Our university robotics club needs a tethered underwater thruster vehicle for pool tests and competitions. Students will drive, lift and repair it themselves, and the first one must be in their hands this season.

1. Build one vehicle a year. Aim for US$4,000 or less for materials, bought parts and outside work.
2. It must hover, move ahead, sideways, up and down, and turn about all three axes. It needs at least 50 N of thrust ahead and 70 N up or down.
3. It works in fresh water down to 10 m and up to 30 °C, sealed to IP68.
4. It may take up 900 × 900 mm in plan with its thrusters in any position, not counting the tether, and weigh 17 kg in air.
5. It runs on our 14.8 V, 10 Ah lithium packs (66 × 170 × 37 mm, 860 g), for at least 20 minutes at full thrust.
6. It carries our Raspberry Pi 4 and our 32 mm square USB board camera. The camera needs a clear view ahead and protection from knocks against the pool wall.
7. It uses our 5 mm floating data tether. Students will haul it out by that tether, with up to 160 N.
8. It is normally lifted by our two-legged bridle of 4.5 mm rope. A jerk can put 400 N on each leg, mostly inward and about 16° above level.
9. If power fails it must rise slowly, and it must float level.
10. A person beside it must be able to cut its power by hand, even when the computer has hung.
11. Fingers and the tether must be kept out of the propellers.
12. A battery change at the poolside may take 15 minutes with hand tools. A failed thruster must be replaceable without opening any watertight housing.

The designer's answer:

**What the water and the handlers ask**

At 10 m the water adds about 0.1 MPa. Out of the water, the bridle's 400 N per leg is the largest load: 384 N inward and 108 N upward. One vehicle a year can't repay a mould, so every mechanical piece must come from stock, sheet, a printer or a general machine tool.

**Six motions from a small number of motors**

1. *Four thrusters, each on its own tilt axis.* They stand at the corners, with level tilt axes along the diagonals.
   - At 20 N each, level ducts give 4 × 20 × cos 45° = 57 N ahead. Upright ducts give 80 N vertically.
   - Six fixed thrusters, four level and two upright, lift only 40 N.
   - Eight fixed ones lift enough, but need four more motors and controllers. Two more rows of controllers at 108 mm pitch would lengthen the 480 mm hull to about 700 mm.
   - The propellers reverse, so ±90° of tilt covers every direction in a duct's plane.

2. *Flooded outrunner motors with direct drive.* There is no shaft seal to wear.
   - An 82 mm propeller runs in an 85 mm bore. Each needs an estimated 0.23 N m at 3,100 rpm for 20 N; the motor is rated at 0.24 N m steady and 0.35 N m peak.
   - Two propellers are left-handed and two right-handed.
   - The duct is printed in PETG as two halves, bolted to a 3.04 mm aluminium plate whose tongue carries the thruster.

**Turning a duct without loading the servo**

3. *Thrust passes through the tilt axis*, so it makes no tilting torque.
   - In air, a duct and rotor of about 0.68 kg standing even 50 mm off the axis would need 0.68 × 9.81 × 0.05 = 0.33 N m.
   - Under thrust, 20 N acts 91 mm outside the outer bush, and the bushes are 16 mm apart. They carry 134 N and 114 N. At a friction coefficient of 0.2 that costs 0.2 × 248 × 0.005 = 0.25 N m.
   - The underwater servo gives 1.0 N m steady and 3.2 N m at stall.

4. *The shaft has its own bearings.* A 9.9 mm stainless shaft runs in two acetal bushes, and an Oldham coupling joins it to the servo. Fixing the duct to the servo horn would save pieces, but would put thrust and knocks on the spline. A peg in a curved slot stops the duct just past 90° and protects its cable.

**One dry space that opens like a drawer**

5. *A cast acrylic tube, 130 mm outside and 120 mm inside.* The corners of the tray's beams reach a radius of 58.0 mm, so a 110 mm bore would foul them.
   - The stock bore may be 1.2 mm larger or smaller and 0.5 mm off centre, which leaves a wall of 3.9 mm at the thinnest place between the end seats. The seats are bored to leave 3.5 mm, but the flanges' spigots stand inside them. A long tube as thin as that all round buckles at about 2 × 3000 / 0.86 × (3.9/130)³ = 0.19 MPa.
   - Aluminium would shed heat better, but would hide a leak. The tray and two aluminium beams lead heat into the wet rear flange instead.

6. *The tube stays in the frame.* Rear cap, rear flange and tray slide out astern together. Lifting the whole hull out would mean removing the top cover and clamps at every battery change. Each flange has two radial O-rings and one face ring.

7. *The camera looks through a flat window in a clear box on the bow port.* A stainless strap stands ahead of it. Slots weaken the two bends at the strap's eye.

**A flooded body that can be lifted and trimmed**

8. *Fifteen bars of 20 mm slotted aluminium profile.* A welded frame would need a jig and could not be adjusted. Slot nuts let brackets, clips and weights slide.

9. *The fairing is 1 mm ABS, cut by laser and folded hot.* Thermoforming would give smoother corners, but needs a tool for one vehicle. The cost aim decides this, and also decides on prints for ducts, propellers and saddles.

10. *A spreader bar stands between the lugs.* The rope pulls 41 mm above the side rail's middle and the bar stands 22 mm above it, so the bar takes up to 384 × 41 / 22 = 716 N. Without it, this inward pull would twist the side rails.

11. *The tether's eye lies on the line between its plate's two screws*, so they share a straight pull almost equally. An aramid grip takes the pull off the cable.

12. *Rigid PVC foam floats sit high, and four 100 g weights slide along the lower side rails.* Displacement is estimated at 15.7 litres.

**Power that a hand can cut**

13. A mushroom switch at the stern has two contacts. One drops the main relay; the other opens the battery's enable loop, so a welded relay can't keep the thrusters live.

**Making the pieces**

- Frame: sawn, drilled or tapped where needed, then anodised.
- Plates, tray, brackets and handles: 5052 aluminium cut by laser, with threads tapped where needed; brackets and handles are bent.
- Flanges, cap, port ring, couplings and horn hubs: turned 6061 aluminium, anodised.
- Floats, trim weights and strap angles: sawn and drilled.
- Ducts, saddles, guards, propellers, lugs, clamps, cradles, tray nose and battery cups: printed PETG. Steel sleeves carry the screw force in the saddles, duct flanges and motor hubs, because plastic would creep.
- Bearing blocks, sliders and tail cones: turned acetal.
- Camera box: milled acrylic. Port and window: acrylic cut by laser. Box and port are annealed before cementing. Hull tube: cast acrylic, bored at both ends.
- Guard strap: stainless strip, cut by laser and bent. Pivot shafts: turned stainless steel.
- Motor controllers and main board: etched FR4 circuit boards.
- Bought: motors, servos, bushes, seals, wet connectors, switches, sensors, fuses, relay, fan, cables and fasteners.

**Cables**

- Ten wet plugs screw onto the rear cap: four motors, four servos, tether and stop switch.
- From its last clip each motor cable has about 245 mm free. Full tilt takes 230 mm, and the blades are out of reach below 300 mm.
- Servo leads stay inside the fairing.

**Assembly and service**

1. Slide the slot nuts into the keel rails, join rails, bottom bars and uprights, then slide in the uprights' nuts from the top.
2. Fit cradles, tube and clamps, then the top bars, strap, stop switch and tether eye.
3. Add the nose brackets and the sides with lugs and floats, then the spreader bar.
4. Fit tilt drives, side panels, corner panels, saddles and thrusters. Clip the cables and sweep every duct.
5. Fit the covers.
6. Build and test the drawer on the bench, slide it in and test the hull under vacuum.
7. For a battery change: isolator off, relief cap off, plugs off, two nuts and two anchor screws out, then pull both handles. Unplug the pack and take off its two cups.
8. For a thruster: unthread the bridle, lift off the top cover, unplug the motor cable, free it from its clips and undo the two tongue bolts.

**Check against the brief**

1. Volume: met; no piece needs a mould. Delivery this season: open until lead times are in. Cost: not costed; a priced parts list must be held against US$4,000 before ordering. Printing, folded sheet, stock profile and four motors instead of eight serve it.
2. Thrust and motions: to be tested, with all eight guards on. The estimates are 57 N ahead and 80 N vertical before the guards' loss, which may take 11% at most. More would call for a larger motor, as this one has only 4% of steady torque in hand.
3. Depth, heat and IP68: to be tested. The tube has a worked margin of 1.9 on buckling at the thinnest wall between its end seats, with acrylic's short-term stiffness; creep at 30 °C has still to be worked in.
4. Plan: met, about 767 × 776 mm of the 900 × 900 mm allowed, widest with the ducts level. Mass: to be weighed. The estimate is 13.9 kg; counting cables and solid wet prints brings it to about 15.5 kg.
5. Running time: to be tested. Four thrusters at 5.5 A and about 1.5 A for electronics give 10 / 23.5 h, or 25 minutes to an empty pack; 20 minutes take 7.8 Ah.
6. Computer and camera: met for fit; the tray has the Pi's 58 × 49 mm holes, and a 34 mm post takes the camera. The strap's eye leaves a clear view of about 70°; a wider lens would see its rim. The strap's resistance to knocks is to be tested.
7. Tether pull: to be tested. Grip, shackle and eye are each rated above 160 N.
8. Bridle: to be tested by a proof pull on both lugs.
9. Rising level: to be tested. At 15.5 kg about 0.2 kg of lift remains; a lighter build needs more weights, a heavier one fewer, and one above about 16 kg larger floats.
10. Hand stop: met by two independent contacts, neither of them wired through the computer.
11. Propeller protection: met for fingers. The blades lie about 53 mm inside the nearer mouth, and arms alone would leave openings over 30 mm wide. So all eight mouths have guards with three rings between hub and rim, and gaps of (44.5 − 11 − 3 × 2) / 4 = 6.9 mm; ISO 13857 asks for 20 mm behind slots of up to 8 mm. Propellers stay locked until the depth sensor reads water. The tether is led aft between the stern's mouths, but at 5 mm thick a slack loop of it can slip through the gaps: missed for the tether. Five rings would narrow them to (44.5 − 11 − 5 × 2) / 6 = 3.9 mm; the thrust must then be tested with those.
12. Thruster change: met; the cable unplugs outside the hull, from a socket that stays sealed. Battery time: to be tested.

Three more weak spots stay open. Every battery change opens the main seal and ten plugs, so a vacuum test must follow, within the 15 minutes. On deck the guards' rims touch down at 44°, so software holds the tilt within 40° there; with rear ducts only 3 mm longer they would touch at 40°. The guards' hubs reach 103 mm from an axis 96 mm above the deck, so feet that raise the vehicle by at least 8 mm must be added in case the software fails. With the smallest, most off-centre stock bore, the drawer has only about 0.9 mm of clearance, so the tube must be gauged before the beams are cut.

design.py (build123d, millimetres) builds the pieces and their assembly, and ends with product, the parts list, where each made piece names the folder of its shop programs. Its other words: bodies: what moves as one, the first standing still; joins: how the copies of a body hold; joints: a tree, each at 0 in the pose drawn; cables: drawn only; order: each copy with the way it comes from, and how far; show: about six seconds of the product at work; slack: loose by nature, but captive; yearly: how many are made in a year; spec: the ratings, loads, sizes and flows of such a product; drives: what moves each axis; balances: it walks, flies, swims or balances. Part 1 of 4:

FILE: design.py
"""Hovering underwater robot: a flooded profile frame, one pressure hull, a folded fairing and four tilting thrusters."""

import math
from functools import cache

from build123d import *


# Stock and standard holes
SKIN = 1  # fairing sheet
SHEET = 2.28  # bent aluminium
PLATE = 3.04  # aluminium plates and the tray
CLEAR = {2.5: 2.7, 3: 3.4, 4: 4.5, 5: 5.5, 6: 6.6, 10: 10.2}
PITCH = {2.5: 0.45, 3: 0.5, 4: 0.7, 5: 0.8, 6: 1, 10: 1.5, 12: 1, 22: 1.5}
WASHER = {2.5: (2.7, 6, 0.5), 3: (3.2, 7, 0.5), 4: (4.3, 9, 0.8), 5: (5.3, 10, 1), 6: (6.4, 12, 1.6)}  # ISO 7089: bore, outside, thickness
LARGE_WASHER = {4: (4.3, 12, 1), 5: (5.3, 15, 1.2)}  # DIN 9021
CLINCH_HOLE, POST_HOLE = 5.4, 4.2  # for M4 clinch nuts and M2.5 or M3 clinch standoffs
INSERT = {3: 5, 4: 8}  # heat-set inserts: length by thread
LIMITER = {3: (3.2, 5), 4: (4.3, 7)}  # knurled steel sleeves that keep a screw's clamping force off the plastic: bore, and outside under the knurl

# Frame of 20 x 20 profile with 6 mm slots
PROFILE, PROFILE_R, SLOT, LIP, SLOT_ROOM, CORE, WEB = 20, 1, 6.2, 1.6, 11, 7.5, 1.5
END_THREAD = 14
FRAME_Z, UPRIGHT_L = 3.2, 217
UPRIGHT_X, UPRIGHT_Y = 88, 276
KEEL_X = 55
MID_Z = 102  # middle of the corner panels
RAIL_X, RAIL_RISE, RAIL_L = 252.5, 60, 344
CROSS_L, KEEL_L = 2 * UPRIGHT_X - PROFILE, 2 * UPRIGHT_Y - PROFILE
RAIL_OUT, RAIL_IN = RAIL_X + PROFILE / 2, RAIL_X - PROFILE / 2
KEEL_Z, TOP_BAR_Z, TOP_RAIL_Z = FRAME_Z + PROFILE / 2, FRAME_Z + UPRIGHT_L - PROFILE / 2, MID_Z + RAIL_RISE

# Corners: u runs outward along a diagonal, v along the corner's face, away from the nose
CORNERS = ["bow port", "bow starboard", "stern starboard", "stern port"]
BEARINGS, HANDS = [-45, -135, 135, 45], [1, -1, 1, -1]
LIFTS = [5, 0, 17, 7]
PANEL_U, TILT_Z, TILT_RANGE = 318, 96, 90
PLATE_U = PANEL_U - SKIN - PLATE  # back of the corner plate
CORNER_W, CORNER_H, CORNER_R = 113, 132, 4
BOLT_V, BOLT_RISE = 49, 40
BRACKET_V, NOSE_BRACKET_H, SIDE_BRACKET_H = 39, 100, 140
SIDE_BRACKET_Y, SIDE_BOLT_Y = 140, 158
NOSE_LIGHTENING, SIDE_LIGHTENING = (46, 64), (20, 76)
PANEL_SCREW_V = 36

# Fairing: corners of the facets on the outer face, for the bow port quarter
TOP_Z, BELLY_Z = FRAME_Z + UPRIGHT_L + SKIN, FRAME_Z - SKIN
TOP = dict(peak=(115, -289, TOP_Z), cheek=(176, -272, 184), side=(270, -178, 184), tip=(123, -331, 125))
BELLY = dict(peak=(117, -289, BELLY_Z), cheek=(181, -270, 21), side=(273, -178, 21), tip=(121, -334, 84))
FOLD_R, RELIEF, SEAM = 1, 3, 0.6  # folds stop short of the corners where they meet
TOP_ARCH = dict(crown=195, spring=(93, 184), foot=103, radius=26)
BELLY_ARCH = dict(crown=24, spring=(94, 33), foot=100, radius=38)
NOSE_LIP = 9
TOP_VENTS = [(88, 125, 12, 50), (106, 165, 7, 40)]  # x, y, width, length
CREST_SLIT, CREST_Y = (18, 2), 284
FOOT_V, FOOT_Z = (-27, 9), 5
DRAINS, DRAIN_PITCH, DRAIN = 5, 90, (12, 50)
BELLY_SCREW_Y = 245
CREASE_V, CREASE_Z = -62, (33, 171)
NOSE_TAB_X, NOSE_TAB_Y, NOSE_TAB_Z = (103, 124), -328, (89, 109)
WING_Y = 130
FLAP, FLAP_END = 20, 9
PAD, SMALL_PAD, PAD_T = (32, 16), (24, 10), 4
TAPE = (50, 19, 0.2)  # over the seams at the noses: outside on the belly; inside on the top cover
WINDOW, WINDOW_V, LOW_WINDOW, LOW_WINDOW_Z = (15, 18), (-50, 47), (15, 13), 40
PANEL_HOLE = 58
PANEL_SLOT = {1: 30, -1: 1.5}  # in the open and in the slit panel
SIDE_PANEL, SIDE_SCREW_Y, SIDE_DRAIN = (276, 138), 120, (16, 50)

# Guard strap: the bends of one arm in plan, and the eye
STRAP_T, STRAP_H, STRAP_END_H, STRAP_BOLT = 2.28, 20, 36, 11
STRAP_BENDS = [(28, -392), (49, -383), (76, -355), (UPRIGHT_X + PROFILE / 2 + STRAP_T, -308)]
EYE, EYE_HOLE, EYE_R = [(27, 10), (12, 28.5)], [(23, 9), (10, 23)], 5
BEND_SLOT, BEND_SLOT_PITCH = (2, 3.4), 5.8
ANGLE_LEG, ANGLE_T, ANGLE_W, ANGLE_BOLT, ANGLE_HOLE = 15.875, 1.6, 16, 6.5, 11  # stock angle of the strap's own metal, at each of its roots

# Pressure hull
HULL_Z, TUBE_Y = 106, -300
TUBE_D, TUBE_BORE, TUBE_L = 130, 120, 480  # cast tube, whose bore may be 1.2 larger or smaller and 0.5 off centre
SEAT_D, SEAT_L, SEAT_LEAD, SEAT_TAPER = 123, 26, 1, 3  # the seats clean up in the largest bore
FLANGE_D, FLANGE_BORE, FLANGE_T, EDGE = 150, 98, 10, 0.5
SPIGOT_D, SPIGOT_L = SEAT_D - 0.1, 22
SEAL_BORE, SEAL_CORD, SEAL_GAP, SEAL_W, SEAL_Z = 118, 3, 2.4, 4.15, (-7, -15)  # O-rings squeezed by a fifth: 118 x 3 in the face, 116 x 3 stretched onto the spigot
PRY_W, PRY_DEPTH, PRY_R, PRY_IN, PRY_ANGLE = 14, 2.5, 3.5, 62, 67.5  # two notches, in which levers ease a flange out of the tube
CAP_CIRCLE, CAP_SCREWS = 141, 8
ANCHOR_DIP = 22.5  # two screws, so far below level, go in from the stern and hold the rear flange to its cradle
ANCHOR_POST_D, ANCHOR_POST_L, ANCHOR_GAP, ANCHOR_DEPTH = 12, 30, 1.5, 10  # the cradle's posts take those screws, and stand clear of the tube
HANDLE_R, HANDLE, HANDLE_SLOT, HANDLE_BAR = 58, (64, 42), (52, 22), 8  # two handles on the rear cap, above and below its sockets
HANDLE_FOOT, HANDLE_SPREAD = [(HANDLE[0] / 2, 67), (17, 74)], 10  # corners of the foot, and its screws' angle off the middle
PORT_T, RING_T, RING_BEVEL = 10, 5, 1.5
CAP_T, ROD_L, ROD_GRIP = 8, 508, 4.5
OUTER_PORTS, INNER_PORTS = 37, 16  # radii of the nine and the four M10 ports
REAR_Y = TUBE_Y + TUBE_L
CAP_Y = REAR_Y + FLANGE_T + CAP_T
BOX, BOX_BORE, BOX_L, BOX_R, BOX_SCREW = 56, 42, 43, 2, 23.5
BOX_INNER_R, BOX_THREAD = 8, 11
BOX_SPIGOT_L, BOX_SPIGOT_T, CEMENT_GAP = 3, 2, 0.1  # the box stands in the port on a spigot
WINDOW_T, CORD, CORD_GAP, CORD_W, CORD_OUT = 6, 1.5, 1.2, 2, 2.3  # O-ring 52 x 1.5 round the box's bore, squeezed by a fifth
CRADLE_T, CRADLE_HALF, CRADLE_WALL, EAR_T, CLAMP_X, DRAW_GAP = 20, 88, 9, 12, 80, 1.5
CLAMP_EAR_T, CLAMP_ROOT_R = 32, 8  # the clamp's ears are tall, and blend into its ring
CRADLE_Y = (-200, REAR_Y - ANCHOR_POST_L - CRADLE_T / 2)  # both grip the tube's full wall, clear of the seats; the rear flange's shoulder bears on the second's posts
LINER_T, LINER_GAP, LINER_W, LINER_ARC = 2, 1.9, 18, 160  # solid rubber, which water pressure doesn't shrink
FOOT_T, FOOT_L, ROD_NOTCH = 10, 18, 3

TRAY_Z, TRAY_W, TRAY_Y = HULL_Z + 2, 114, (-266, REAR_Y - SPIGOT_L)
TRAY_END_GAP, TRAY_PLAY = 9, 0.5  # leads and air pass round the tray's ends
BEAM_X, BEAM_T, BEAM_H, BEAM_POST = 52, 6.35, 14, (12, 36)  # a beam under each edge of the tray, with a post at each end
BEAM_SCREW_Y, BEAM_THREAD, ROOT_RISE, ROOT_SINK = range(-240, 141, 76), 8, 14, (6, 3.5)
TRAY_WINDOW, TRAY_WINDOW_Y, LEAD_SLOT, SLOT_Y = (84, 20), 39, (24, 7), -60.5
NOSE_D, NOSE_T, NOSE_HOLE, NOSE_HOLE_R, NOSE_HOLE_ANGLE = 113, 8, 18, 40, 105
GLIDE_T, GLIDE_W, GLIDE_ARC = 5, 6, 340  # a soft ring centres the nose: it passes the seat freely, and the bore squeezes it by 30%
POST, POST_BORE, POST_L = 34, 22, 74
CAMERA, CAMERA_HOLES, LENS_D, LENS_L = 32, 28, 14, 19  # board camera with an M12 lens
COMPASS, COMPASS_Y = (18, 18, 4), -296  # on the camera's post, far from the battery's leads
PROBE, PROBE_DROP = (10, 6, 3), 54.5  # a leak probe at each end of the tube's floor
BOARD_T, POST_H = 1.6, 8
BOARD_Z = TRAY_Z - PLATE + POST_H
DRIVER, DRIVER_HOLES, DRIVER_X, DRIVER_Y = (52, 80), (44, 72), 27.5, (-16, 92)
DRIVER_PLUGS = dict(supply=(-8.5, 27), motor=(8, 27), servo=(-19, -23), bus_in=(-8, -35), bus_out=(8, -35))
GAP_PAD, GAP_PAD_Y = (36, 14, 6), 13
MAIN, MAIN_HOLES, MAIN_Y = (96, 62), (88, 54), -97
MAIN_PLUGS = dict(computer=(0, -24), supply=(-32, 25), coil=(-19, 25), stop=(-8, 25), stern_leak=(3, 25), depth=(16, 25), bus=(31, 25), bow_leak=(-32, -25), compass=(31, -24), precharge=(42, 14), fan=(-42, -12))
SUPPLY_PIN_PITCH, FAN_PIN_PITCH = 3.96, 1.5  # JST VH and JST ZH
COMPUTER, COMPUTER_HOLES, COMPUTER_Y = (56, 85), (49, 58), -220  # holes of the Raspberry Pi 4
PROCESSOR_AT, FAN_AT = (-4, -3), (6, 4)  # the heat sink lies under the fan's blades, not under its hub
FAN, FAN_T, FAN_PITCH, FAN_BORE = 40, 10, 32, 37.4  # 40 mm axial fan
FAN_PLATE, FAN_NOTCH, FAN_POST = (58, 65), (10, 52), (5, 12, 6)  # as long as a Raspberry Pi HAT, notched for the 40-pin header; the posts: across flats, length, stud
BATTERY, BATTERY_Y, CUSHION_T = (66, 170, 37), -168, 2
PACK_PLUG, PACK_PLUG_AT, PACK_SOCKET = (22, 28, 11), (-12, 10.5), 10  # XT90 with two signal pins: its x, its height in the pack, how deep it goes in
CUP_WALL, CUP_L, CUP_PLAY, CUP_EAR, CUP_SCREW_X = 2.5, 26, 0.3, 4, 41.5
FUSE_AT, FUSE_HOLES, RELAY_AT, BUS_AT, BUS_HOLES = (22, -14), 56, (-22, -14), (0, 76), 85
SMALL_FUSE_AT = (41, -14)

# Tilt drive
SHAFT_D, SHAFT_PLAY, SHAFT_L, SHAFT_FLAT, FLAT_L, COLLAR_L = 10, 0.1, 36.5, 4, 7, 2  # play for bushes that run wet
HUB_D, HUB_T, HUB_SCREWS, PILOT_L, PILOT_PLAY = 40, 5, (16, 26), 4, 0.3
PEG_R, PEG_D, PEG_GRIP, PEG_L, PEG_PROUD, PEG_SLOT, PEG_SWEEP = 15.5, 5, 0.02, 10, 1, 6, 95
BUSH_OD, BUSH_L, BUSH_FLANGE, BUSH_T = 12, 7, 18, 1  # flanged bush 10 x 12 x 7
BLOCK_D, BLOCK_T, BLOCK_NOSE, BLOCK_SPIGOT, BLOCK_PLAY, BLOCK_BOSS, BLOCK_L = 59, 12, 4, 18, 0.2, 24, 22
PILLAR, PILLAR_L, PILLAR_AF = 17, 45, 7
SERVO_CASE, SERVO_AXIS, SERVO_UP, SERVO_DOWN = (40.4, 20), 10.1, 10, 26.7  # standard-size servo with a 25-tooth spline
SERVO_EARS, SERVO_EAR_T, SERVO_HOLES, SERVO_BOSS, SPLINE_D, SPLINE_TOP = 54.5, 2.5, (49.5, 10), 1.6, 5.9, 15.4
SERVO_MID = SERVO_AXIS - SERVO_CASE[0] / 2
SERVO_PLATE, SERVO_PLATE_X = (66, 46), -9
HORN_D, HORN_T, HORN_TOP, HORN_CIRCLE = 25, 2.5, 16.6, 19
COUPLING_D, HORN_HUB_L, END_PLAY = 26, 6, 0.2
DOG_W, DOG_H, DOG_BORE = 5, 4.8, 17  # Oldham coupling, which lets the servo stand 1 mm off the shaft's axis
SLIDER_T, SLIDER_GAP, DOG_PLAY, DOG_SLOT_R = 5, 0.3, 0.05, 7
HUB_U = PLATE_U + BLOCK_NOSE + BUSH_T
PILLAR_U = PLATE_U - BLOCK_T - WASHER[4][2] - PILLAR_L
SERVO_U = PILLAR_U - PLATE - SERVO_EAR_T  # the ears lie behind the servo plate, so that the lead needn't pass it
SLIDER_U = SERVO_U + HORN_TOP + HORN_HUB_L + SLIDER_GAP
COUPLING_U = PLATE_U + BLOCK_NOSE - BLOCK_L - BUSH_T - END_PLAY  # its face at the inner bush
COUPLING_L = COUPLING_U - SLIDER_U - SLIDER_T - SLIDER_GAP
SET_SCREW_Z = COUPLING_U - (HUB_U - SHAFT_L + COLLAR_L + FLAT_L / 2)

# Thruster
DISC_D, DISC_T, SADDLE_REACH = 92, 5, 82
CHEEK_T, CHEEK_W, CHEEK_H, RIB_T, RIB_W = 4.85, 76, 26.5, 5, 50
TONGUE_W, TONGUE_BOLT, TONGUE_BOLT_Z, TONGUE_PLAY = 64, 21, 16, 0.3
CHEEK_SLEEVE = CHEEK_T + TONGUE_PLAY / 2  # the sleeves in the cheeks bear on the tongue
DUCT_U = HUB_U + HUB_T + SADDLE_REACH
DUCT_BORE, DUCT_D, DUCT_FLANGE, DUCT_FLANGE_T, DUCT_CIRCLE, BAND_D = 85, 90, 105, 3, 98, 107
RIM_D, RIM_T, MOUTH_D, FRONT_L, REAR_L = 103, 3.5, 89, 80.5, 80.5
NOTCH_W, NOTCH_R = 8, 46
DUCT_EAR = 8.5  # the flange swells round each sleeve, within the band
GUARD_T, GUARD_R, GUARD_ARM, GUARD_HUB, GUARD_H, GUARD_BOSS = 3, 48, 3, 22, 21, 7
GUARD_RINGS, GUARD_RING = 3, 2  # number and width: they leave gaps of 6.9, and up to 8 keeps fingers off the blades
SPIDER_D, SPIDER_T, STRUT_W, STRUT_H = 38, 8, 4, 14
MOTOR_CABLE, CABLE_HOLE, CABLE_Z, BOOT_HEAD = 6, 8, 8.5, (10, 3)
CABLE_SLOT, BOOT_GRIP, BOOT_LIP = 6, 0.4, 1
BELL_D, MOTOR_H, MOTOR_BASE, MOTOR_FOOT, MOTOR_CIRCLE, STATOR_D, STACK, STUD_L = 37.3, 30, 32, 4, 19, 31, 15, 16  # size 3115
SPOKE_R, SPOKE_WINDOW = 11.5, (7.9, 6.8)
PROP_D, PROP_PITCH, BLADES, BLADE_SWEEP = 82, 60, 3, 50
BLADE_SECTIONS = [(17, 3), (25, 2.6), (33, 2.2), (42, 1.8)]  # radius and thickness
BLADE_EDGE = 1.2  # thickness of both rounded edges, over two beads of the printer
PROP_HUB, PROP_WALL, PROP_WEB, PROP_L = 43, 2.3, 4, 17
CONE_L, CONE_LAND, CONE_NOSE, CONE_RECESS, CONE_FLOOR, STUD_HOLE = 26, 6, 18, 14, 4, 5.2

# Lugs, floats, trim weights and cable clips
LUG_X, LUG_W, LUG_TOP, ROPE_Z, ROPE_HOLE, LUG_BOLT = (207, 233), 26, 210, 203, 6, 6.5
LUG_Y = -24  # over the centre of mass, so that the robot hangs level
SPREADER_Z, SPREADER_L = 184, 2 * LUG_X[0]
FLOAT_L, FLOAT_Y = (70, 140), (-75, 78)  # bow and stern: they bring the centre of buoyancy over the centre of mass
FLOAT_W, FLOAT_Z, FLOAT_EDGE, FLOAT_HOLE, FLOAT_PAD_X = 94, 98, 11, 9.8, 190
SLEEVE_D, SLEEVE_WALL = 9.525, 2.4  # stock tube, which takes the screws' clamping force
WEIGHT, WEIGHT_Y = (52, 25.4, 9.525), (-110, 0)  # 100 g each: slid along the lower side rails for trim, added or taken off for buoyancy
CLIP_Y, MID_CLIP_Y, STERN_CLIP_Y = 163, 0, 150
CLIP_BORE, CLIP_T, CLIP_W, CLIP_REACH = 5.5, 1.2, 10, 11.5  # the clips pinch the motor cables
TETHER_D, ROPE_D, SERVO_CABLE = 5, 4.5, 3.5
BEND_RATIO = 3.1  # a cable's bends, in its diameters
# Motor cables outside the fairing: distances from the middle planes, and height
# From its last clip to its duct each is about 245 long: the full tilt takes 230, and it would need 300 to reach the blades
LOOPS = [
    [(280, CLIP_Y, 176), (290, 123, 183), (320, 136, 158), (304, 205, 163)],
    [(280, CLIP_Y, 176), (283, 120, 171), (307, 132, 138), (297, 205, 156)],
    [(264, 166, 176), (277, 196, 178), (244, 262, 180), (238, 310, 172), (266, 332, 168)],
    [(264, 166, 176), (277, 196, 178), (244, 262, 180), (244, 306, 172), (276, 320, 166)],
]
BIGHTS = {  # the spare length of each stern cable hangs between two clips, and is too short to reach a propeller
    "stern starboard": [(305, 0, 176), (345, 1, 159), (374, 7, 134), (376, 34, 113), (346, 70, 117), (310, 104, 154), (288, 116, 170)],
    "stern port": [(300, 0, 177), (332, 1, 165), (352, 8, 141), (352, 34, 114), (330, 70, 118), (306, 104, 154), (288, 116, 170)],
}

# Two gussets in the stern's upper corners, clear of the drawer's way, carry the stop button to port and the tether's eye to starboard
GUSSET, GUSSET_R = [(22, 188), (78, 141), (98, 141), (98, 216), (22, 216)], 4
GUSSET_X, GUSSET_Z, GUSSET_BOLT_X, GUSSET_BOLT_Z = 61, 178, 30, 150
STOP_HOLE, ARCH_NOTCH = 22.3, 42  # for a 22 mm push button; the top cover's arch is notched round button and eye

UP = (Align.CENTER, Align.CENTER, Align.MIN)
DOWN = (Align.CENTER, Align.CENTER, Align.MAX)
SIDES = (1, -1)


def polar(radius, angle):
    return radius * math.cos(math.radians(angle)), radius * math.sin(math.radians(angle))


def circle_of(diameter, count, start=0):
    return [polar(diameter / 2, start + 360 * k / count) for k in range(count)]


def corners_of(width, length, x=0, y=0):
    return [(x + i * width / 2, y + j * length / 2) for i in SIDES for j in SIDES]


def facing(at, way, across=None):
    """A place whose z points along way."""
    return Location(Plane(origin=at, z_dir=way, x_dir=across))


def half_section(points):
    """An outline of (radius, z), to be turned about z."""
    with BuildSketch(Plane.XZ) as section:
        with BuildLine():
            Polyline(*points, close=True)
        make_face()
    return section.sketch


def tap_drill(thread):
    return round(thread - PITCH[thread], 2)


def drill_depth(thread, depth):
    return depth + 3 * PITCH[thread]


@cache
def blind_thread(thread, depth):
    """A tapped hole from z = 0 down, with the drill's point under it."""
    core, floor = tap_drill(thread) / 2, -drill_depth(thread, depth)
    with BuildPart() as hole:
        revolve(half_section([(0, 0), (thread / 2, 0), (thread / 2, -depth), (core, -depth), (core, floor), (0, floor - 0.6 * core)]), Axis.Z)
    return hole.part


def folded(facets, thick, radius, relief=0):
    """Folded sheet from the corners of its facets on the outer face, the first one anticlockwise.
    Facets that share a side are joined by a bend, which ends relief short of the corners."""
    sides = lambda ring: list(zip(ring, ring[1:] + ring[:1]))
    rings = []
    for ring in facets:
        rings.append(ring[::-1] if any(s in sides(other) for other in rings for s in sides(ring)) else ring)
    normals = [sum((Vector(p).cross(Vector(q)) for p, q in sides(ring)), Vector()).normalized() for ring in rings]
    owner = {s: k for k, ring in enumerate(rings) for s in sides(ring)}
    with BuildPart() as sheet:
        for k, (ring, out) in enumerate(zip(rings, normals)):
            outline = []
            for before, (p, q) in zip(ring[-1:] + ring, sides(ring)):
                if (q, p) not in owner:
                    outline += [] if (p, before) in owner else [Vector(p)]
                    continue
                beyond, along = normals[owner[q, p]], (Vector(q) - Vector(p)).normalized()
                inward, angle = out.cross(along), out.get_angle(beyond)
                reach = radius + thick if beyond.dot(inward) < 0 else -radius
                setback = inward * abs(reach) * math.tan(math.radians(angle / 2))
                a, b = Vector(p) + along * relief + setback, Vector(q) - along * relief + setback
                outline += [a, b]
                if owner[q, p] > k:
                    revolve(Face(Wire.make_polygon([a, b, b - out * thick, a - out * thick])), Axis(a - out * reach, out.cross(beyond)), angle)
            extrude(Face(Wire.make_polygon(outline)), thick, dir=-out)
    return sheet.part


def upright_facets(plan, low, high):
    """Upright facets along a line in plan; the outer face is on its right."""
    return [[(*a, low), (*b, low), (*b, high), (*a, high)] for a, b in zip(plan, plan[1:])]


def on_corner(u, v):
    """The x and y of a point at the bow port corner."""
    return (u + v) / math.sqrt(2), (v - u) / math.sqrt(2)


def height(plane, x, y):
    n, o = plane.z_dir, plane.origin
    return o.Z - (n.X * (x - o.X) + n.Y * (y - o.Y)) / n.Z


def between(a, b, share):
    return tuple(p + (q - p) * share for p, q in zip(a, b))


def quartered(point, sx, sy):
    return point[0] * sx, point[1] * sy, point[2]


# ---------------------------------------------------------------- frame


def profile_outline():
    half, room, neck = PROFILE / 2, SLOT_ROOM / 2, WEB / math.sqrt(2)
    slot = [(SLOT / 2, half), (SLOT / 2, half - LIP), (room, half - LIP), (room, room + neck), (CORE / 2 - neck, CORE / 2)]
    side = [(half - PROFILE_R, half), *slot, *[(-x, y) for x, y in slot[::-1]], (PROFILE_R - half, half)]
    return [(x * c - y * s, x * s + y * c) for c, s in ((1, 0), (0, 1), (-1, 0), (0, -1)) for x, y in side]


def profile_bar(length, cross_holes=(), tapped=False):
    with BuildPart() as bar:
        with BuildSketch():
            Polygon(*profile_outline(), align=None)
            Circle(tap_drill(5) / 2, mode=Mode.SUBTRACT)
        extrude(amount=length / 2, both=True)
        for z in cross_holes:
            with Locations(facing((0, 0, z), (1, 0, 0))):
                Cylinder(CLEAR[5] / 2, PROFILE, mode=Mode.SUBTRACT)
        if tapped:
            with Locations(*[facing((0, 0, s * length / 2), (0, 0, s)) for s in SIDES]):
                Cylinder(2.5, END_THREAD, align=DOWN, mode=Mode.SUBTRACT)
    return bar.part


UPRIGHT_HOLES = [s * (UPRIGHT_L - PROFILE) / 2 for s in SIDES]
CROSS_HOLES = [s * KEEL_X for s in SIDES]


def make_upright():
    return profile_bar(UPRIGHT_L, UPRIGHT_HOLES)


def make_top_bar():
    return profile_bar(CROSS_L, tapped=True)


def make_bottom_bar():
    return profile_bar(CROSS_L, CROSS_HOLES, tapped=True)


def make_keel_rail():
    return profile_bar(KEEL_L, tapped=True)


def make_side_rail():
    return profile_bar(RAIL_L)


def make_spreader_bar():
    """Stands between the lugs and takes the bridle's inward pull."""
    return profile_bar(SPREADER_L, tapped=True)


def bracket_frame(x, y):
    """From x and y at the bow port corner to a bracket's own u and v."""
    return (x - y) / math.sqrt(2) - PLATE_U, (x + y) / math.sqrt(2)


def bracket(plan, tall, rail_holes, lightening):
    """One leg lies behind the corner plate and carries two clinch nuts, the other on a profile."""
    knee, end = plan[1], plan[2] if plan[0][0] == 0 else plan[0]
    along = (Vector(*end) - Vector(*knee)).normalized()
    leg = Plane(origin=(*knee, 0), x_dir=along, z_dir=along.cross(Vector(0, 0, 1)))
    with BuildPart() as part:
        add(folded(upright_facets(plan, -tall / 2, tall / 2), SHEET, SHEET))
        with BuildSketch(Plane.YZ):
            with Locations(*[(math.copysign(BOLT_V, knee[1]), s * BOLT_RISE) for s in SIDES]):
                Circle(CLINCH_HOLE / 2)
        extrude(amount=-SHEET, mode=Mode.SUBTRACT)
        with BuildSketch(leg):
            with Locations(*rail_holes):
                Circle(CLEAR[4] / 2)
            with Locations(((Vector(*end) - Vector(*knee)).length / 2, 0)):
                RectangleRounded(*lightening, 6)
        extrude(amount=SHEET, both=True, mode=Mode.SUBTRACT)
    return part.part


def make_nose_bracket():
    face = PROFILE / 2 - UPRIGHT_Y
    knee = PLATE_U * math.sqrt(2) + face
    plan = [bracket_frame(UPRIGHT_X - PROFILE / 2, face), (0, bracket_frame(knee, face)[1]), (0, -BRACKET_V)]
    return bracket(plan, NOSE_BRACKET_H, [(knee - UPRIGHT_X, s * BOLT_RISE) for s in SIDES], NOSE_LIGHTENING)


def make_side_bracket():
    face = RAIL_OUT + SHEET
    knee = PLATE_U * math.sqrt(2) - face
    plan = [(0, BRACKET_V), (0, bracket_frame(face, -knee)[1]), bracket_frame(face, -SIDE_BRACKET_Y)]
    return bracket(plan, SIDE_BRACKET_H, [(knee - SIDE_BOLT_Y, s * RAIL_RISE) for s in SIDES], SIDE_LIGHTENING)


PANEL_SCREWS = [(0, s * PANEL_SCREW_V) for s in SIDES]
PLATE_BOLTS = corners_of(2 * BOLT_RISE, 2 * BOLT_V, MID_Z - TILT_Z)
PILLARS = corners_of(2 * PILLAR, 2 * PILLAR)


def make_corner_plate():
    """About the tilt axis, x up."""
    with BuildPart() as plate:
        with BuildSketch():
            with Locations((MID_Z - TILT_Z, 0)):
                RectangleRounded(CORNER_H, CORNER_W, CORNER_R)
            Circle(BLOCK_SPIGOT / 2, mode=Mode.SUBTRACT)
            with Locations(*PLATE_BOLTS, *PILLARS):
                Circle(CLEAR[4] / 2, mode=Mode.SUBTRACT)
            with Locations(*PANEL_SCREWS):
                Circle(1.5, mode=Mode.SUBTRACT)
            with BuildLine(mode=Mode.PRIVATE) as sweep_of_peg:
                CenterArc((0, 0), PEG_R, 180 - PEG_SWEEP, 2 * PEG_SWEEP)
            SlotArc(sweep_of_peg.edge(), PEG_SLOT, mode=Mode.SUBTRACT)
            with Locations((MID_Z - TILT_Z + BOLT_RISE + 6, 0), (MID_Z - TILT_Z - BOLT_RISE - 8, 0)):  # lightening
                RectangleRounded(20, 64, 6, mode=Mode.SUBTRACT)
        extrude(amount=PLATE)
    return plate.part


def make_guard_strap():
    """About the hull's axis. Slots weaken the two bends at the eye."""
    arm = [*STRAP_BENDS, (STRAP_BENDS[-1][0], -UPRIGHT_Y - PROFILE / 2)]
    (eye_x, eye_y), (end_x, neck_y), end_y = arm[0], arm[-1], PROFILE / 2 - UPRIGHT_Y
    quarter = [(eye_x, STRAP_H / 2), *EYE]
    half = [(x, -z) for x, z in quarter[::-1]] + quarter
    facets = [[(x, eye_y, z) for x, z in half + [(-x, -z) for x, z in half]]]
    leg = [(arm[-2][1], STRAP_H / 2), (neck_y - 8, STRAP_H / 2), (neck_y, STRAP_END_H / 2), (end_y, STRAP_END_H / 2)]
    for s in SIDES:
        facets += upright_facets([(s * x, y) for x, y in STRAP_BENDS], -STRAP_H / 2, STRAP_H / 2)
        facets.append([(s * end_x, y, z) for y, z in leg + [(y, -z) for y, z in leg[::-1]]])
    inner = [(x, -z) for x, z in EYE_HOLE[::-1]] + EYE_HOLE
    with BuildPart() as strap:
        add(folded(facets, STRAP_T, STRAP_T))
        with BuildSketch(Plane.XZ.offset(-eye_y)) as eye:
            Polygon(*inner, *[(-x, -z) for x, z in inner], align=None)
            fillet(eye.vertices(), EYE_R)
        extrude(amount=-STRAP_T, mode=Mode.SUBTRACT)
        turn = math.degrees(math.atan2(arm[1][1] - eye_y, arm[1][0] - eye_x))
        centre = eye_x - 2 * STRAP_T * math.tan(math.radians(turn / 2))
        with Locations(*[Pos(s * centre, eye_y + 2 * STRAP_T) * Rot(0, 0, s * angle) for s in SIDES for angle in (0, turn)]):
            with Locations(*[(0, 0, k * BEND_SLOT_PITCH) for k in (-1, 0, 1)]):
                Box(BEND_SLOT[0], 6 * STRAP_T, BEND_SLOT[1], mode=Mode.SUBTRACT)
        with BuildSketch(Plane.YZ):
            with Locations(*[(-UPRIGHT_Y, s * STRAP_BOLT) for s in SIDES]):
                Circle(CLEAR[4] / 2)
        extrude(amount=end_x, both=True, mode=Mode.SUBTRACT)
    return strap.part


def make_strap_angle():
    """A mounting point beside the nose opening. Its leg along y lies under the strap's upper screw."""
    with BuildPart() as angle:
        with BuildSketch():
            Rectangle(ANGLE_LEG, ANGLE_T, align=Align.MIN)
            Rectangle(ANGLE_T, ANGLE_LEG, align=Align.MIN)
        extrude(amount=ANGLE_W / 2, both=True)
        with Locations(facing((ANGLE_T, ANGLE_BOLT, 0), (1, 0, 0))):
            Hole(CLEAR[4] / 2)
        with Locations(facing((ANGLE_HOLE, ANGLE_T, 0), (0, 1, 0))):
            Hole(CLEAR[3] / 2)
    return angle.part


# ---------------------------------------------------------------- fairing


def facet_plane(cover, *names):
    """The outer plane of a cover's facet at the bow port corner."""
    a, b, c = (Vector(cover[name]) for name in names)
    normal = (b - a).cross(c - a)
    return Plane(origin=a, z_dir=normal if normal.dot(a - Vector(0, 0, MID_Z)) > 0 else -normal)


def cover_facets(cover, lip_x=None, foot=False):
    """A flat middle, two noses, two sloping sides, and at each corner a shoulder and a cheek that meets the nose in a seam."""
    peak, cheek, side, tip = (cover[name] for name in ("peak", "cheek", "side", "tip"))
    seam = [between(peak, tip, 0.05), tip]
    nose_edge = [(x - SEAM, y, z) for x, y, z in seam]
    cheek_edge = [tuple(Vector(p) + (Vector(cheek) - Vector(peak)).normalized() * SEAM) for p in seam]
    middle = [quartered(peak, *q) for q in ((-1, 1), (1, 1), (1, -1), (-1, -1))]
    facets = [middle if peak[2] > MID_Z else middle[::-1]]
    lip = [(tip[0] - 1, *tip[1:]), (lip_x - RELIEF, *tip[1:])] if lip_x else []
    for s in SIDES:
        edge = [peak, *nose_edge[: 1 if lip else 2], *lip]
        facets.append([quartered(p, 1, s) for p in edge] + [quartered(p, -1, s) for p in edge[::-1]])
        facets.append([quartered(peak, s, 1), quartered(side, s, 1), quartered(side, s, -1), quartered(peak, s, -1)])
    span = [(p[0] + p[1]) / math.sqrt(2) for p in (cheek, side)]
    root = [between(cheek, side, (v - span[0]) / (span[1] - span[0])) for v in FOOT_V] if foot else []
    corner = [[peak, cheek, *root, side], [peak, *cheek_edge, cheek]]
    if lip:
        corner.append([*lip, (lip_x, tip[1], tip[2] - NOSE_LIP), (tip[0] - 1 - RELIEF, tip[1], tip[2] - NOSE_LIP)])
    if foot:
        corner.append([*root, *[(x, y, FOOT_Z) for x, y, _ in root[::-1]]])
    return facets + [[quartered(p, sx, sy) for p in ring] for sx in SIDES for sy in SIDES for ring in corner]


def nose_opening(cover, arch, sy, notched=False):
    """The arched cut-out, in the plane of a nose facet."""
    (_, peak_y, peak_z), (_, tip_y, tip_z) = cover["peak"], cover["tip"]
    down = Vector(0, sy * (tip_y - peak_y), tip_z - peak_z)
    at = lambda x, z: (x, down.length * (z - peak_z) / down.Z)
    (spring_x, spring_z), foot = arch["spring"], arch["foot"]
    with BuildSketch(Plane(origin=(0, sy * peak_y, peak_z), x_dir=(1, 0, 0), z_dir=Vector(1, 0, 0).cross(down))) as opening:
        with BuildLine():
            ThreePointArc(at(-spring_x, spring_z), at(0, arch["crown"]), at(spring_x, spring_z))
            Polyline(at(spring_x, spring_z), at(foot, tip_z), at(-foot, tip_z), at(-spring_x, spring_z))
        make_face()
        fillet(opening.vertices().group_by(Axis.Y)[0], arch["radius"])
        if notched:
            with Locations(*[at(s * GUSSET_X, GUSSET_Z) for s in SIDES]):
                Circle(ARCH_NOTCH / 2)
    return opening.sketch


SLOPE = facet_plane({**TOP, "aft": quartered(TOP["side"], 1, -1)}, "peak", "side", "aft")
FLOAT_TOP = SLOPE.offset(-SKIN - PAD_T)


def make_top_cover():
    with BuildPart() as cover:
        add(folded(cover_facets(TOP, lip_x=TOP_ARCH["foot"]), SKIN, FOLD_R, RELIEF))
        for s in SIDES:
            extrude(nose_opening(TOP, TOP_ARCH, s, notched=s < 0), SKIN, both=True, mode=Mode.SUBTRACT)
            lug = Vector(s * sum(LUG_X) / 2, LUG_Y, height(SLOPE, sum(LUG_X) / 2, 0))
            with BuildSketch(Plane(origin=lug, x_dir=(0, 1, 0), z_dir=quartered(tuple(SLOPE.z_dir), s, 1))):
                RectangleRounded(LUG_W + 2, LUG_W + 3, 1)
            extrude(amount=-SKIN, mode=Mode.SUBTRACT)
        with BuildSketch(Plane.XY.offset(TOP_Z)):
            for x, y, width, length in TOP_VENTS:
                with GridLocations(2 * x, 2 * y, 2, 2):
                    RectangleRounded(width, length, 1)
            with GridLocations(0, 2 * CREST_Y, 1, 2):
                SlotOverall(*CREST_SLIT)
        extrude(amount=-SKIN, mode=Mode.SUBTRACT)
    return cover.part


def make_belly_cover():
    with BuildPart() as cover:
        add(folded(cover_facets(BELLY, foot=True), SKIN, FOLD_R, RELIEF))
        for s in SIDES:
            extrude(nose_opening(BELLY, BELLY_ARCH, s), SKIN, both=True, mode=Mode.SUBTRACT)
        with BuildSketch(Plane.XY.offset(BELLY_Z)):
            with GridLocations(2 * KEEL_X, BELLY_SCREW_Y, 2, 3):
                Circle(CLEAR[4] / 2)
            with GridLocations(2 * UPRIGHT_X, DRAIN_PITCH, 2, DRAINS):
                SlotOverall(*DRAIN[::-1], rotation=90)
        extrude(amount=SKIN, mode=Mode.SUBTRACT)
    return cover.part


WING_X = RAIL_OUT + SHEET + SKIN
WING_V = WING_X * math.sqrt(2) - PANEL_U
CREASE, NOSE_TAB = on_corner(PANEL_U, CREASE_V), (NOSE_TAB_X[1], NOSE_TAB_Y)


def flap(cover, facet, a, b):
    """A corner panel's flap from a to b in plan, one pad under a cover's facet: the ends of its fold, and the ways along it, across it and out."""
    plane = facet_plane(cover, "peak", "cheek", facet).offset(-SKIN - PAD_T)
    start, end = ((*p, height(plane, *p)) for p in (a, b))
    along = (Vector(end) - Vector(start)).normalized()
    across = plane.z_dir.cross(along)
    return start, end, along, across if across.dot(plane.origin - Vector(start)) > 0 else -across, plane.z_dir


FACE_FLAPS = [flap(cover, "side", on_corner(PANEL_U, CREASE_V + 1), on_corner(PANEL_U, WING_V - 1)) for cover in (TOP, BELLY)]
CHEEK_FLAPS = [flap(cover, "tip", between(CREASE, NOSE_TAB, 0.08), between(CREASE, NOSE_TAB, 0.85)) for cover in (TOP, BELLY)]


def panel_face(hand):
    """The outside of a corner panel at the bow, with y up."""
    x, y = on_corner(PANEL_U, 0)
    return Plane(origin=(hand * x, y, 0), x_dir=(1, hand, 0), z_dir=(hand, -1, 0))


def corner_panel(hand):
    """The face with its windows, a wing along the side, a cheek with a tab at the nose, and four flaps for the pads."""
    crease, wing = ([(*p, z) for z in CREASE_Z] for p in (CREASE, on_corner(PANEL_U, WING_V)))
    tab = [(*NOSE_TAB, z) for z in (NOSE_TAB_Z[0] - RELIEF, NOSE_TAB_Z[1] + RELIEF)]
    (top, bottom), (upper, lower) = FACE_FLAPS, CHEEK_FLAPS
    facets = [
        [*wing, top[1], top[0], *crease[::-1], bottom[0], bottom[1]],
        [*wing, (WING_X, -WING_Y, CREASE_Z[1]), (WING_X, -WING_Y, CREASE_Z[0])],
        [*crease, upper[0], upper[1], *tab[::-1], lower[1], lower[0]],
        [*tab, *[(NOSE_TAB_X[0], NOSE_TAB_Y, z) for z in NOSE_TAB_Z[::-1]]],
    ]
    for start, end, along, across, _ in FACE_FLAPS:
        shape = [(Vector(end) - along * RELIEF, FLAP_END), (Vector(start) + along * (PAD[0] + 12), FLAP), (Vector(start) + along * RELIEF, FLAP)]
        facets.append([start, end, *[tuple(p + across * width) for p, width in shape]])
    for start, end, along, across, _ in CHEEK_FLAPS:
        facets.append([start, end, tuple(Vector(end) - along * 16 + across * FLAP), tuple(Vector(start) + along * 10 + across * FLAP)])
    face = panel_face(1)
    with BuildPart() as panel:
        add(folded(facets, SKIN, FOLD_R, RELIEF))
        with BuildSketch(face):
            with Locations((0, TILT_Z)):
                Circle(PANEL_HOLE / 2)
                with GridLocations(2 * PANEL_SCREW_V, 0, 2, 1):
                    Circle(CLEAR[3] / 2)
                Rectangle(PANEL_SLOT[hand], TOP_Z, align=(Align.CENTER, Align.MIN))
            with Locations(*[(v, MID_Z + s * BOLT_RISE) for v in WINDOW_V for s in SIDES]):
                Rectangle(*WINDOW)
            with Locations((WINDOW_V[0], LOW_WINDOW_Z)):
                Rectangle(*LOW_WINDOW)
        extrude(amount=-SKIN, mode=Mode.SUBTRACT)
        with Locations(face.location * Pos(0, top[0][2], 0)):
            Box(PANEL_SLOT[hand], 3 * FLAP, 3 * FLAP, mode=Mode.SUBTRACT)
        with BuildSketch(Plane.YZ.offset(WING_X)):  # room for the side bracket's screws
            with Locations(*[(-SIDE_BOLT_Y, MID_Z + s * (RAIL_RISE - 2)) for s in SIDES]):
                Rectangle(*WINDOW[::-1])
        extrude(amount=-SKIN, mode=Mode.SUBTRACT)
        if hand < 0:
            mirror(about=Plane.YZ, mode=Mode.REPLACE)
    return panel.part


def make_open_corner_panel():
    return corner_panel(1)


def make_slit_corner_panel():
    return corner_panel(-1)


def make_side_panel():
    with BuildPart() as panel:
        with BuildSketch():
            RectangleRounded(*SIDE_PANEL, 3)
            with GridLocations(2 * SIDE_SCREW_Y, 2 * RAIL_RISE, 2, 2):
                Circle(CLEAR[4] / 2, mode=Mode.SUBTRACT)
            with GridLocations(DRAIN_PITCH / 2, 0, DRAINS, 1):
                SlotOverall(*SIDE_DRAIN[::-1], rotation=90, mode=Mode.SUBTRACT)
        extrude(amount=SKIN)
    return panel.part


def gusset(side, hole):
    """About its large hole, y up, as seen from astern."""
    own = lambda x, z: (side * (GUSSET_X - x), z - GUSSET_Z)
    with BuildPart() as plate:
        with BuildSketch() as outline:
            Polygon(*[own(*corner) for corner in GUSSET[::-side]], align=None)
            fillet(outline.vertices(), GUSSET_R)
            Circle(hole / 2, mode=Mode.SUBTRACT)
            with Locations(own(GUSSET_BOLT_X, TOP_BAR_Z), own(UPRIGHT_X, GUSSET_BOLT_Z)):
                Circle(CLEAR[4] / 2, mode=Mode.SUBTRACT)
        extrude(amount=PLATE)
    return plate.part


def make_stop_plate():
    return gusset(1, STOP_HOLE)


def make_tether_plate():
    return gusset(-1, CLEAR[6])


def make_lug():
    """Lies on its side, x as in the robot and y up. Its toe hooks under the side rail, and its head bears on the spreader bar."""
    under, over, foot = TOP_RAIL_Z - PROFILE / 2, TOP_RAIL_Z + PROFILE / 2, RAIL_IN - FOOT_T
    toe = [(foot, under - 7), (RAIL_IN + 6, under - 7), (RAIL_IN + 6, under), (RAIL_IN, under)]
    outline = [*toe, (RAIL_IN, over), (LUG_X[1], over + 5), (LUG_X[1], LUG_TOP), (LUG_X[0], LUG_TOP), (LUG_X[0], over), (foot, over - 3)]
    with BuildPart() as lug:
        with BuildSketch() as side:
            Polygon(*[(x - RAIL_IN, z - TOP_RAIL_Z) for x, z in outline], align=None)
            fillet(side.vertices().group_by(Axis.Y)[-1], 3)
        extrude(amount=LUG_W / 2, both=True)
        with BuildSketch(Plane.YZ):
            with Locations((ROPE_Z - TOP_RAIL_Z, 0)):
                Circle(ROPE_HOLE / 2)
            with Locations((SPREADER_Z - TOP_RAIL_Z, 0)):
                Circle(CLEAR[5] / 2)
            with GridLocations(0, 2 * LUG_BOLT, 1, 2):
                Circle(CLEAR[4] / 2)
        extrude(amount=LUG_X[0] - RAIL_IN, mode=Mode.SUBTRACT)
    return lug.part


def float_outline():
    points = [(RAIL_IN - FLOAT_W, FLOAT_Z), (RAIL_IN, FLOAT_Z), *[(x, height(FLOAT_TOP, x, 0)) for x in (RAIL_IN, RAIL_IN - FLOAT_W)]]
    return [(x - RAIL_IN, z - TOP_RAIL_Z) for x, z in points]

def float_block(length):
    with BuildPart() as block:
        with BuildSketch():
            Polygon(*float_outline(), align=None)
        extrude(amount=length / 2, both=True)
        with Locations(*[facing((-FLOAT_W, 0, s * (length / 2 - FLOAT_EDGE)), (-1, 0, 0)) for s in SIDES]):
            Hole(FLOAT_HOLE / 2)
    return block.part


def make_bow_float():
    return float_block(FLOAT_L[0])


def make_stern_float():
    return float_block(FLOAT_L[1])


def make_float_sleeve():
    with BuildPart() as sleeve:
        with BuildSketch():
            Circle(SLEEVE_D / 2)
            Circle(SLEEVE_D / 2 - SLEEVE_WALL, mode=Mode.SUBTRACT)
        extrude(amount=FLOAT_W)
    return sleeve.part


def make_trim_weight():
    with BuildPart() as weight:
        Box(*WEIGHT, align=UP)
        Cylinder(CLEAR[4] / 2, WEIGHT[2], align=UP, mode=Mode.SUBTRACT)
    return weight.part


# ---------------------------------------------------------------- pressure hull

CAP_HOLES = circle_of(CAP_CIRCLE, CAP_SCREWS)
ROD_HOLES = CAP_HOLES[:: CAP_SCREWS // 2]  # the tie rods share these two threads of the front flange with the port's screws
CAP_SCREW_HOLES = CAP_HOLES[1::2]
HANDLE_HOLES = [polar(CAP_CIRCLE / 2, angle + s * HANDLE_SPREAD) for angle in (90, 270) for s in SIDES]
ANCHOR_HOLES = [polar(CAP_CIRCLE / 2, angle) for angle in (-ANCHOR_DIP, 180 + ANCHOR_DIP)]
REAR_TAPPED, REAR_PLAIN = CAP_SCREW_HOLES + HANDLE_HOLES, ROD_HOLES + ANCHOR_HOLES
ROOT_HOLES, NOSE_SCREWS = corners_of(2 * BEAM_X, 2 * ROOT_RISE), [(s * BEAM_X, 0) for s in SIDES]
PORTS = circle_of(2 * OUTER_PORTS, 9, 90) + circle_of(2 * INNER_PORTS, 4, 45)
BOX_HOLES = corners_of(2 * BOX_SCREW, 2 * BOX_SCREW)


def make_hull_tube():
    end = [(TUBE_BORE / 2, SEAT_L + SEAT_TAPER), (SEAT_D / 2, SEAT_L), (SEAT_D / 2, 2 * SEAT_LEAD), (SEAT_D / 2 + SEAT_LEAD, 0), (TUBE_D / 2, 0)]
    with BuildPart() as tube:
        revolve(half_section(end + [(r, TUBE_L - z) for r, z in end[::-1]]), Axis.Z)
    return tube.part


def hull_flange(threads):
    """The tube ends at z = 0. Two radial grooves in the spigot, one in the face, and two pry notches in the shoulder."""
    bore, rim, spigot = FLANGE_BORE / 2, FLANGE_D / 2, SPIGOT_D / 2
    with BuildPart() as flange:
        revolve(half_section([(bore, -SPIGOT_L), (spigot - 1, -SPIGOT_L), (spigot, 2 - SPIGOT_L), (spigot, 0), (rim, 0), (rim, FLANGE_T), (bore, FLANGE_T)]), Axis.Z)
        chamfer([e for e in flange.edges().filter_by(GeomType.CIRCLE) if e.radius in (bore, rim)], EDGE)
        for z in SEAL_Z:
            with BuildSketch(Plane.XY.offset(z)):
                Circle(rim)
                Circle(SEAT_D / 2 - SEAL_GAP, mode=Mode.SUBTRACT)
            extrude(amount=SEAL_W / 2, both=True, mode=Mode.SUBTRACT)
        with BuildSketch(Plane.XY.offset(FLANGE_T)):
            Circle(SEAL_BORE / 2 + SEAL_W)
            Circle(SEAL_BORE / 2, mode=Mode.SUBTRACT)
        extrude(amount=-SEAL_GAP, mode=Mode.SUBTRACT)
        with BuildSketch():
            with PolarLocations(rim, 2, PRY_ANGLE):
                RectangleRounded(2 * (rim - PRY_IN), PRY_W, PRY_R)
        extrude(amount=PRY_DEPTH, mode=Mode.SUBTRACT)
        with Locations(*threads):
            Cylinder(1.5, FLANGE_T, align=UP, mode=Mode.SUBTRACT)
    return flange.part


def make_front_flange():
    return hull_flange(CAP_HOLES)


def make_rear_flange():
    """The screws of the tray's beams are sunk in its face, on the dry side of the O-ring."""
    with BuildPart() as flange:
        add(hull_flange(REAR_TAPPED))
        with Locations(*REAR_PLAIN):
            Cylinder(CLEAR[3] / 2, FLANGE_T, align=UP, mode=Mode.SUBTRACT)
        with Locations(*[(x, y, FLANGE_T) for x, y in ROOT_HOLES]):
            CounterBoreHole(CLEAR[3] / 2, ROOT_SINK[0] / 2, ROOT_SINK[1])
    return flange.part


def make_rear_cap():
    with BuildPart() as cap:
        Cylinder(FLANGE_D / 2, CAP_T, align=UP)
        chamfer(cap.edges().filter_by(GeomType.CIRCLE), EDGE)
        for thread, holes in ((3, REAR_TAPPED + REAR_PLAIN), (10, PORTS)):
            with Locations(*holes):
                Cylinder(CLEAR[thread] / 2, CAP_T, align=UP, mode=Mode.SUBTRACT)
    return cap.part


def make_handle():
    """About the hull's axis, with its foot on the rear cap at z = 0."""
    (width, length), corner = HANDLE, HANDLE_BAR / 2
    foot = [(x, y, 0) for x, y in [(width / 2, HANDLE_R), *HANDLE_FOOT]]
    leaf = [(x, HANDLE_R, z) for x, z in [(width / 2, 0), (width / 2, length - corner), (width / 2 - corner, length)]]
    with BuildPart() as handle:
        add(folded([[(-x, y, z) for x, y, z in half] + half[::-1] for half in (foot, leaf)], SHEET, SHEET))
        with Locations(*HANDLE_HOLES[:2]):
            Cylinder(CLEAR[3] / 2, SHEET, align=UP, mode=Mode.SUBTRACT)
        with BuildSketch(Plane.XZ.offset(-HANDLE_R)):
            with Locations((0, length - HANDLE_BAR - HANDLE_SLOT[1] / 2)):
                SlotOverall(*HANDLE_SLOT)
        extrude(amount=-SHEET, mode=Mode.SUBTRACT)
    return handle.part


def make_port():
    with BuildPart() as port:
        with BuildSketch():
            Circle(FLANGE_D / 2)
            add(round_the_bore(BOX_SPIGOT_T + CEMENT_GAP), mode=Mode.SUBTRACT)
            with Locations(*CAP_HOLES):
                Circle(CLEAR[3] / 2, mode=Mode.SUBTRACT)
        extrude(amount=PORT_T)
    return port.part


def make_port_ring():
    bore, rim = FLANGE_BORE / 2, FLANGE_D / 2
    with BuildPart() as ring:
        revolve(half_section([(bore, 0), (rim, 0), (rim, RING_T - EDGE), (rim - EDGE, RING_T), (bore + RING_BEVEL, RING_T), (bore, RING_T - RING_BEVEL)]), Axis.Z)
        with Locations(*CAP_HOLES):
            Cylinder(CLEAR[3] / 2, RING_T, align=UP, mode=Mode.SUBTRACT)
    return ring.part


def box_outline(hollow, holes):
    with BuildSketch() as outline:
        RectangleRounded(BOX, BOX, BOX_R)
        if hollow:
            RectangleRounded(BOX_BORE, BOX_BORE, BOX_INNER_R, mode=Mode.SUBTRACT)
        if holes:
            with Locations(*BOX_HOLES):
                Circle(CLEAR[2.5] / 2, mode=Mode.SUBTRACT)
    return outline.sketch


def round_the_bore(out):
    with BuildSketch() as outline:
        RectangleRounded(BOX_BORE + 2 * out, BOX_BORE + 2 * out, BOX_INNER_R + out)
    return outline.sketch


def make_camera_box():
    with BuildPart() as box:
        extrude(box_outline(hollow=True, holes=False), BOX_L)
        with BuildSketch():
            add(round_the_bore(BOX_SPIGOT_T))
            add(round_the_bore(0), mode=Mode.SUBTRACT)
        extrude(amount=-BOX_SPIGOT_L)
        with BuildSketch(Plane.XY.offset(BOX_L)):
            add(round_the_bore(CORD_OUT + CORD_W / 2))
            add(round_the_bore(CORD_OUT - CORD_W / 2), mode=Mode.SUBTRACT)
        extrude(amount=-CORD_GAP, mode=Mode.SUBTRACT)
        with Locations(*[(x, y, BOX_L) for x, y in BOX_HOLES]):
            add(blind_thread(2.5, BOX_THREAD), mode=Mode.SUBTRACT)
    return box.part


def make_camera_window():
    with BuildPart() as window:
        extrude(box_outline(hollow=False, holes=True), WINDOW_T)
    return window.part


def clamp_half(gap, ear):
    """Half a ring about the hull's axis, from y = gap on, with an ear at each end and notches for the tie rods."""
    seat = TUBE_D / 2 + LINER_GAP
    with BuildSketch() as half:
        Circle(seat + CRADLE_WALL)
        Rectangle(2 * CRADLE_HALF, 2 * ear)
        Circle(seat, mode=Mode.SUBTRACT)
        Rectangle(CAP_CIRCLE + 2 * ROD_NOTCH, 2 * ROD_NOTCH, mode=Mode.SUBTRACT)
        split(bisect_by=Plane.XZ.offset(-gap), keep=Keep.BOTTOM)
    return half.sketch


def make_hull_clamp():
    """Its ears stand clear of the cradle's, so that the screws draw it down on the liners."""
    with BuildPart() as clamp:
        extrude(clamp_half(DRAW_GAP, CLAMP_EAR_T), CRADLE_T / 2, both=True)
        roots = [e for e in clamp.edges().filter_by(Axis.Z) if math.isclose(e.center().Y, CLAMP_EAR_T) and abs(e.center().X) < CLAMP_X]
        fillet(roots, CLAMP_ROOT_R)
        with Locations(*[facing((s * CLAMP_X, CLAMP_EAR_T, 0), (0, 1, 0)) for s in SIDES]):
            Cylinder(CLEAR[4] / 2, CLAMP_EAR_T, align=DOWN, mode=Mode.SUBTRACT)
    return clamp.part


def make_hull_cradle():
    """y points down to the keel rails, on which its two feet stand. Feet and posts point aft."""
    drop = HULL_Z - FRAME_Z - PROFILE
    with BuildPart() as cradle:
        extrude(clamp_half(0, EAR_T), CRADLE_T / 2, both=True)
        with BuildSketch():
            Polygon((-CRADLE_HALF, EAR_T), (CRADLE_HALF, EAR_T), (KEEL_X + PROFILE / 2, drop), (-KEEL_X - PROFILE / 2, drop), align=None)
            Circle(TUBE_D / 2 + LINER_GAP, mode=Mode.SUBTRACT)
        extrude(amount=CRADLE_T / 2, both=True)
        with Locations(*[(s * KEEL_X, drop - FOOT_T / 2, CRADLE_T / 2) for s in SIDES]):
            Box(PROFILE, FOOT_T, FOOT_L, align=UP)
        with Locations(*[facing((s * KEEL_X, drop, (CRADLE_T + FOOT_L) / 2), (0, 1, 0)) for s in SIDES]):
            Cylinder(CLEAR[4] / 2, FOOT_T, align=DOWN, mode=Mode.SUBTRACT)
        with Locations(*[facing((s * CLAMP_X, 0, 0), (0, 1, 0)) for s in SIDES]):
            Cylinder(2.5, INSERT[4] + 2, align=UP, mode=Mode.SUBTRACT)
        with BuildSketch(Plane.XY.offset(CRADLE_T / 2)):
            with Locations(*[(x, -y) for x, y in ANCHOR_HOLES]):
                Circle(ANCHOR_POST_D / 2)
            Circle(TUBE_D / 2 + ANCHOR_GAP, mode=Mode.SUBTRACT)
        extrude(amount=ANCHOR_POST_L)
        with Locations(*[(x, -y, CRADLE_T / 2 + ANCHOR_POST_L) for x, y in ANCHOR_HOLES]):
            Cylinder(2, ANCHOR_DEPTH, align=DOWN, mode=Mode.SUBTRACT)
    return cradle.part


# ---------------------------------------------------------------- tray and boards

DRIVERS = [(HANDS[k] * DRIVER_X * (1 if k < 2 else -1), DRIVER_Y[k // 2]) for k in range(4)]
BOARD_POSTS = [p for x, y in DRIVERS for p in corners_of(*DRIVER_HOLES, x, y)] + corners_of(*MAIN_HOLES, 0, MAIN_Y)
COMPUTER_POSTS = corners_of(*COMPUTER_HOLES, 0, COMPUTER_Y)
CUP_Y = BATTERY[1] / 2 + CUP_PLAY + CUP_WALL
CUP_SCREWS = corners_of(2 * CUP_SCREW_X, 2 * CUP_Y - CUP_L, 0, BATTERY_Y)
RELAY_TAB, SMALL_TAB = 21, 19
UNIT_SCREWS = [*[(FUSE_AT[0], FUSE_AT[1] + s * FUSE_HOLES / 2) for s in SIDES], (RELAY_AT[0], RELAY_AT[1] - RELAY_TAB), *[(BUS_AT[0] + s * BUS_HOLES / 2, BUS_AT[1]) for s in SIDES]]
UNIT_SCREWS += [(SMALL_FUSE_AT[0], SMALL_FUSE_AT[1] - SMALL_TAB)]
BEAM_SCREWS, BEAM_TOP = [(s * BEAM_X, y) for s in SIDES for y in BEAM_SCREW_Y], TRAY_Z - PLATE - HULL_Z
# The threads in a beam's edges, for tray, rear flange and nose: each one's mouth, and the way it faces
BEAM_TAPS = [*[((y, BEAM_TOP), (0, 1)) for y in BEAM_SCREW_Y], *[((TRAY_Y[1], s * ROOT_RISE), (1, 0)) for s in SIDES], ((TRAY_Y[0], 0), (-1, 0))]
FAN_SCREWS = corners_of(FAN_PITCH, FAN_PITCH, *FAN_AT)


def make_tray():
    """Its top at z = 0, x and y as in the robot. Its corners are notched for the beams' posts."""
    front, rear = TRAY_Y
    with BuildPart() as tray:
        with BuildSketch():
            with Locations((0, (front + rear) / 2)):
                Rectangle(TRAY_W, rear - front - 2 * (BEAM_POST[0] + TRAY_PLAY))
                Rectangle(2 * (BEAM_X - TRAY_PLAY) - BEAM_T, rear - front - 2 * TRAY_END_GAP)
            with Locations(*BOARD_POSTS, *COMPUTER_POSTS):
                Circle(POST_HOLE / 2, mode=Mode.SUBTRACT)
            with Locations(*CUP_SCREWS, *UNIT_SCREWS):
                Circle(1.5, mode=Mode.SUBTRACT)
            with Locations(*BEAM_SCREWS):
                Circle(CLEAR[3] / 2, mode=Mode.SUBTRACT)
            with Locations((0, TRAY_WINDOW_Y)):
                RectangleRounded(*TRAY_WINDOW, 6, mode=Mode.SUBTRACT)
            with Locations((0, SLOT_Y - 1)):
                SlotOverall(*LEAD_SLOT, mode=Mode.SUBTRACT)
        extrude(amount=-PLATE)
    return tray.part


def make_tray_beam():
    """Lies on its side: x runs aft, and y up from the hull's axis. It carries the tray, and leads its heat into the rear flange."""
    front, rear = TRAY_Y
    with BuildPart() as beam:
        with BuildSketch():
            with Locations((front, BEAM_TOP)):
                Rectangle(rear - front, BEAM_H, align=(Align.MIN, Align.MAX))
            with Locations((front + BEAM_POST[0] / 2, 0), (rear - BEAM_POST[0] / 2, 0)):
                Rectangle(*BEAM_POST)
        extrude(amount=BEAM_T)
        with Locations(*[facing((*mouth, BEAM_T / 2), (*way, 0)) for mouth, way in BEAM_TAPS]):
            add(blind_thread(3, BEAM_THREAD), mode=Mode.SUBTRACT)
    return beam.part


def make_fan_plate():
    """Stands over the computer, and leaves its pin header open."""
    with BuildPart() as plate:
        with BuildSketch():
            RectangleRounded(*FAN_PLATE, 4)
            with Locations((-FAN_PLATE[0] / 2, 0)):
                RectangleRounded(2 * FAN_NOTCH[0], FAN_NOTCH[1], 2, mode=Mode.SUBTRACT)
            with Locations(FAN_AT):
                Circle(FAN_BORE / 2, mode=Mode.SUBTRACT)
            with Locations(*FAN_SCREWS):
                Circle(1.5, mode=Mode.SUBTRACT)
            with GridLocations(*COMPUTER_HOLES, 2, 2):
                Circle(CLEAR[2.5] / 2, mode=Mode.SUBTRACT)
        extrude(amount=SHEET)
    return plate.part


def make_tray_nose():
    """A disc that carries the tray's front end in the tube, and a hollow post for the camera."""
    with BuildPart() as nose:
        Cylinder(NOSE_D / 2, NOSE_T, align=UP)
        chamfer(nose.edges().group_by(Axis.Z)[-1], 1)
        with BuildSketch():
            RectangleRounded(POST, POST, 2)
        extrude(amount=POST_L)
        with BuildSketch():
            RectangleRounded(POST_BORE, POST_BORE, 4)
            with PolarLocations(NOSE_HOLE_R, 3, NOSE_HOLE_ANGLE):
                Circle(NOSE_HOLE / 2)
            with Locations(*NOSE_SCREWS):
                Circle(LIMITER[3][1] / 2)
        extrude(amount=POST_L, mode=Mode.SUBTRACT)
        with Locations(*[(x, y, POST_L) for x, y in corners_of(CAMERA_HOLES, CAMERA_HOLES)]):
            Cylinder(0.9, 7, align=DOWN, mode=Mode.SUBTRACT)
    return nose.part
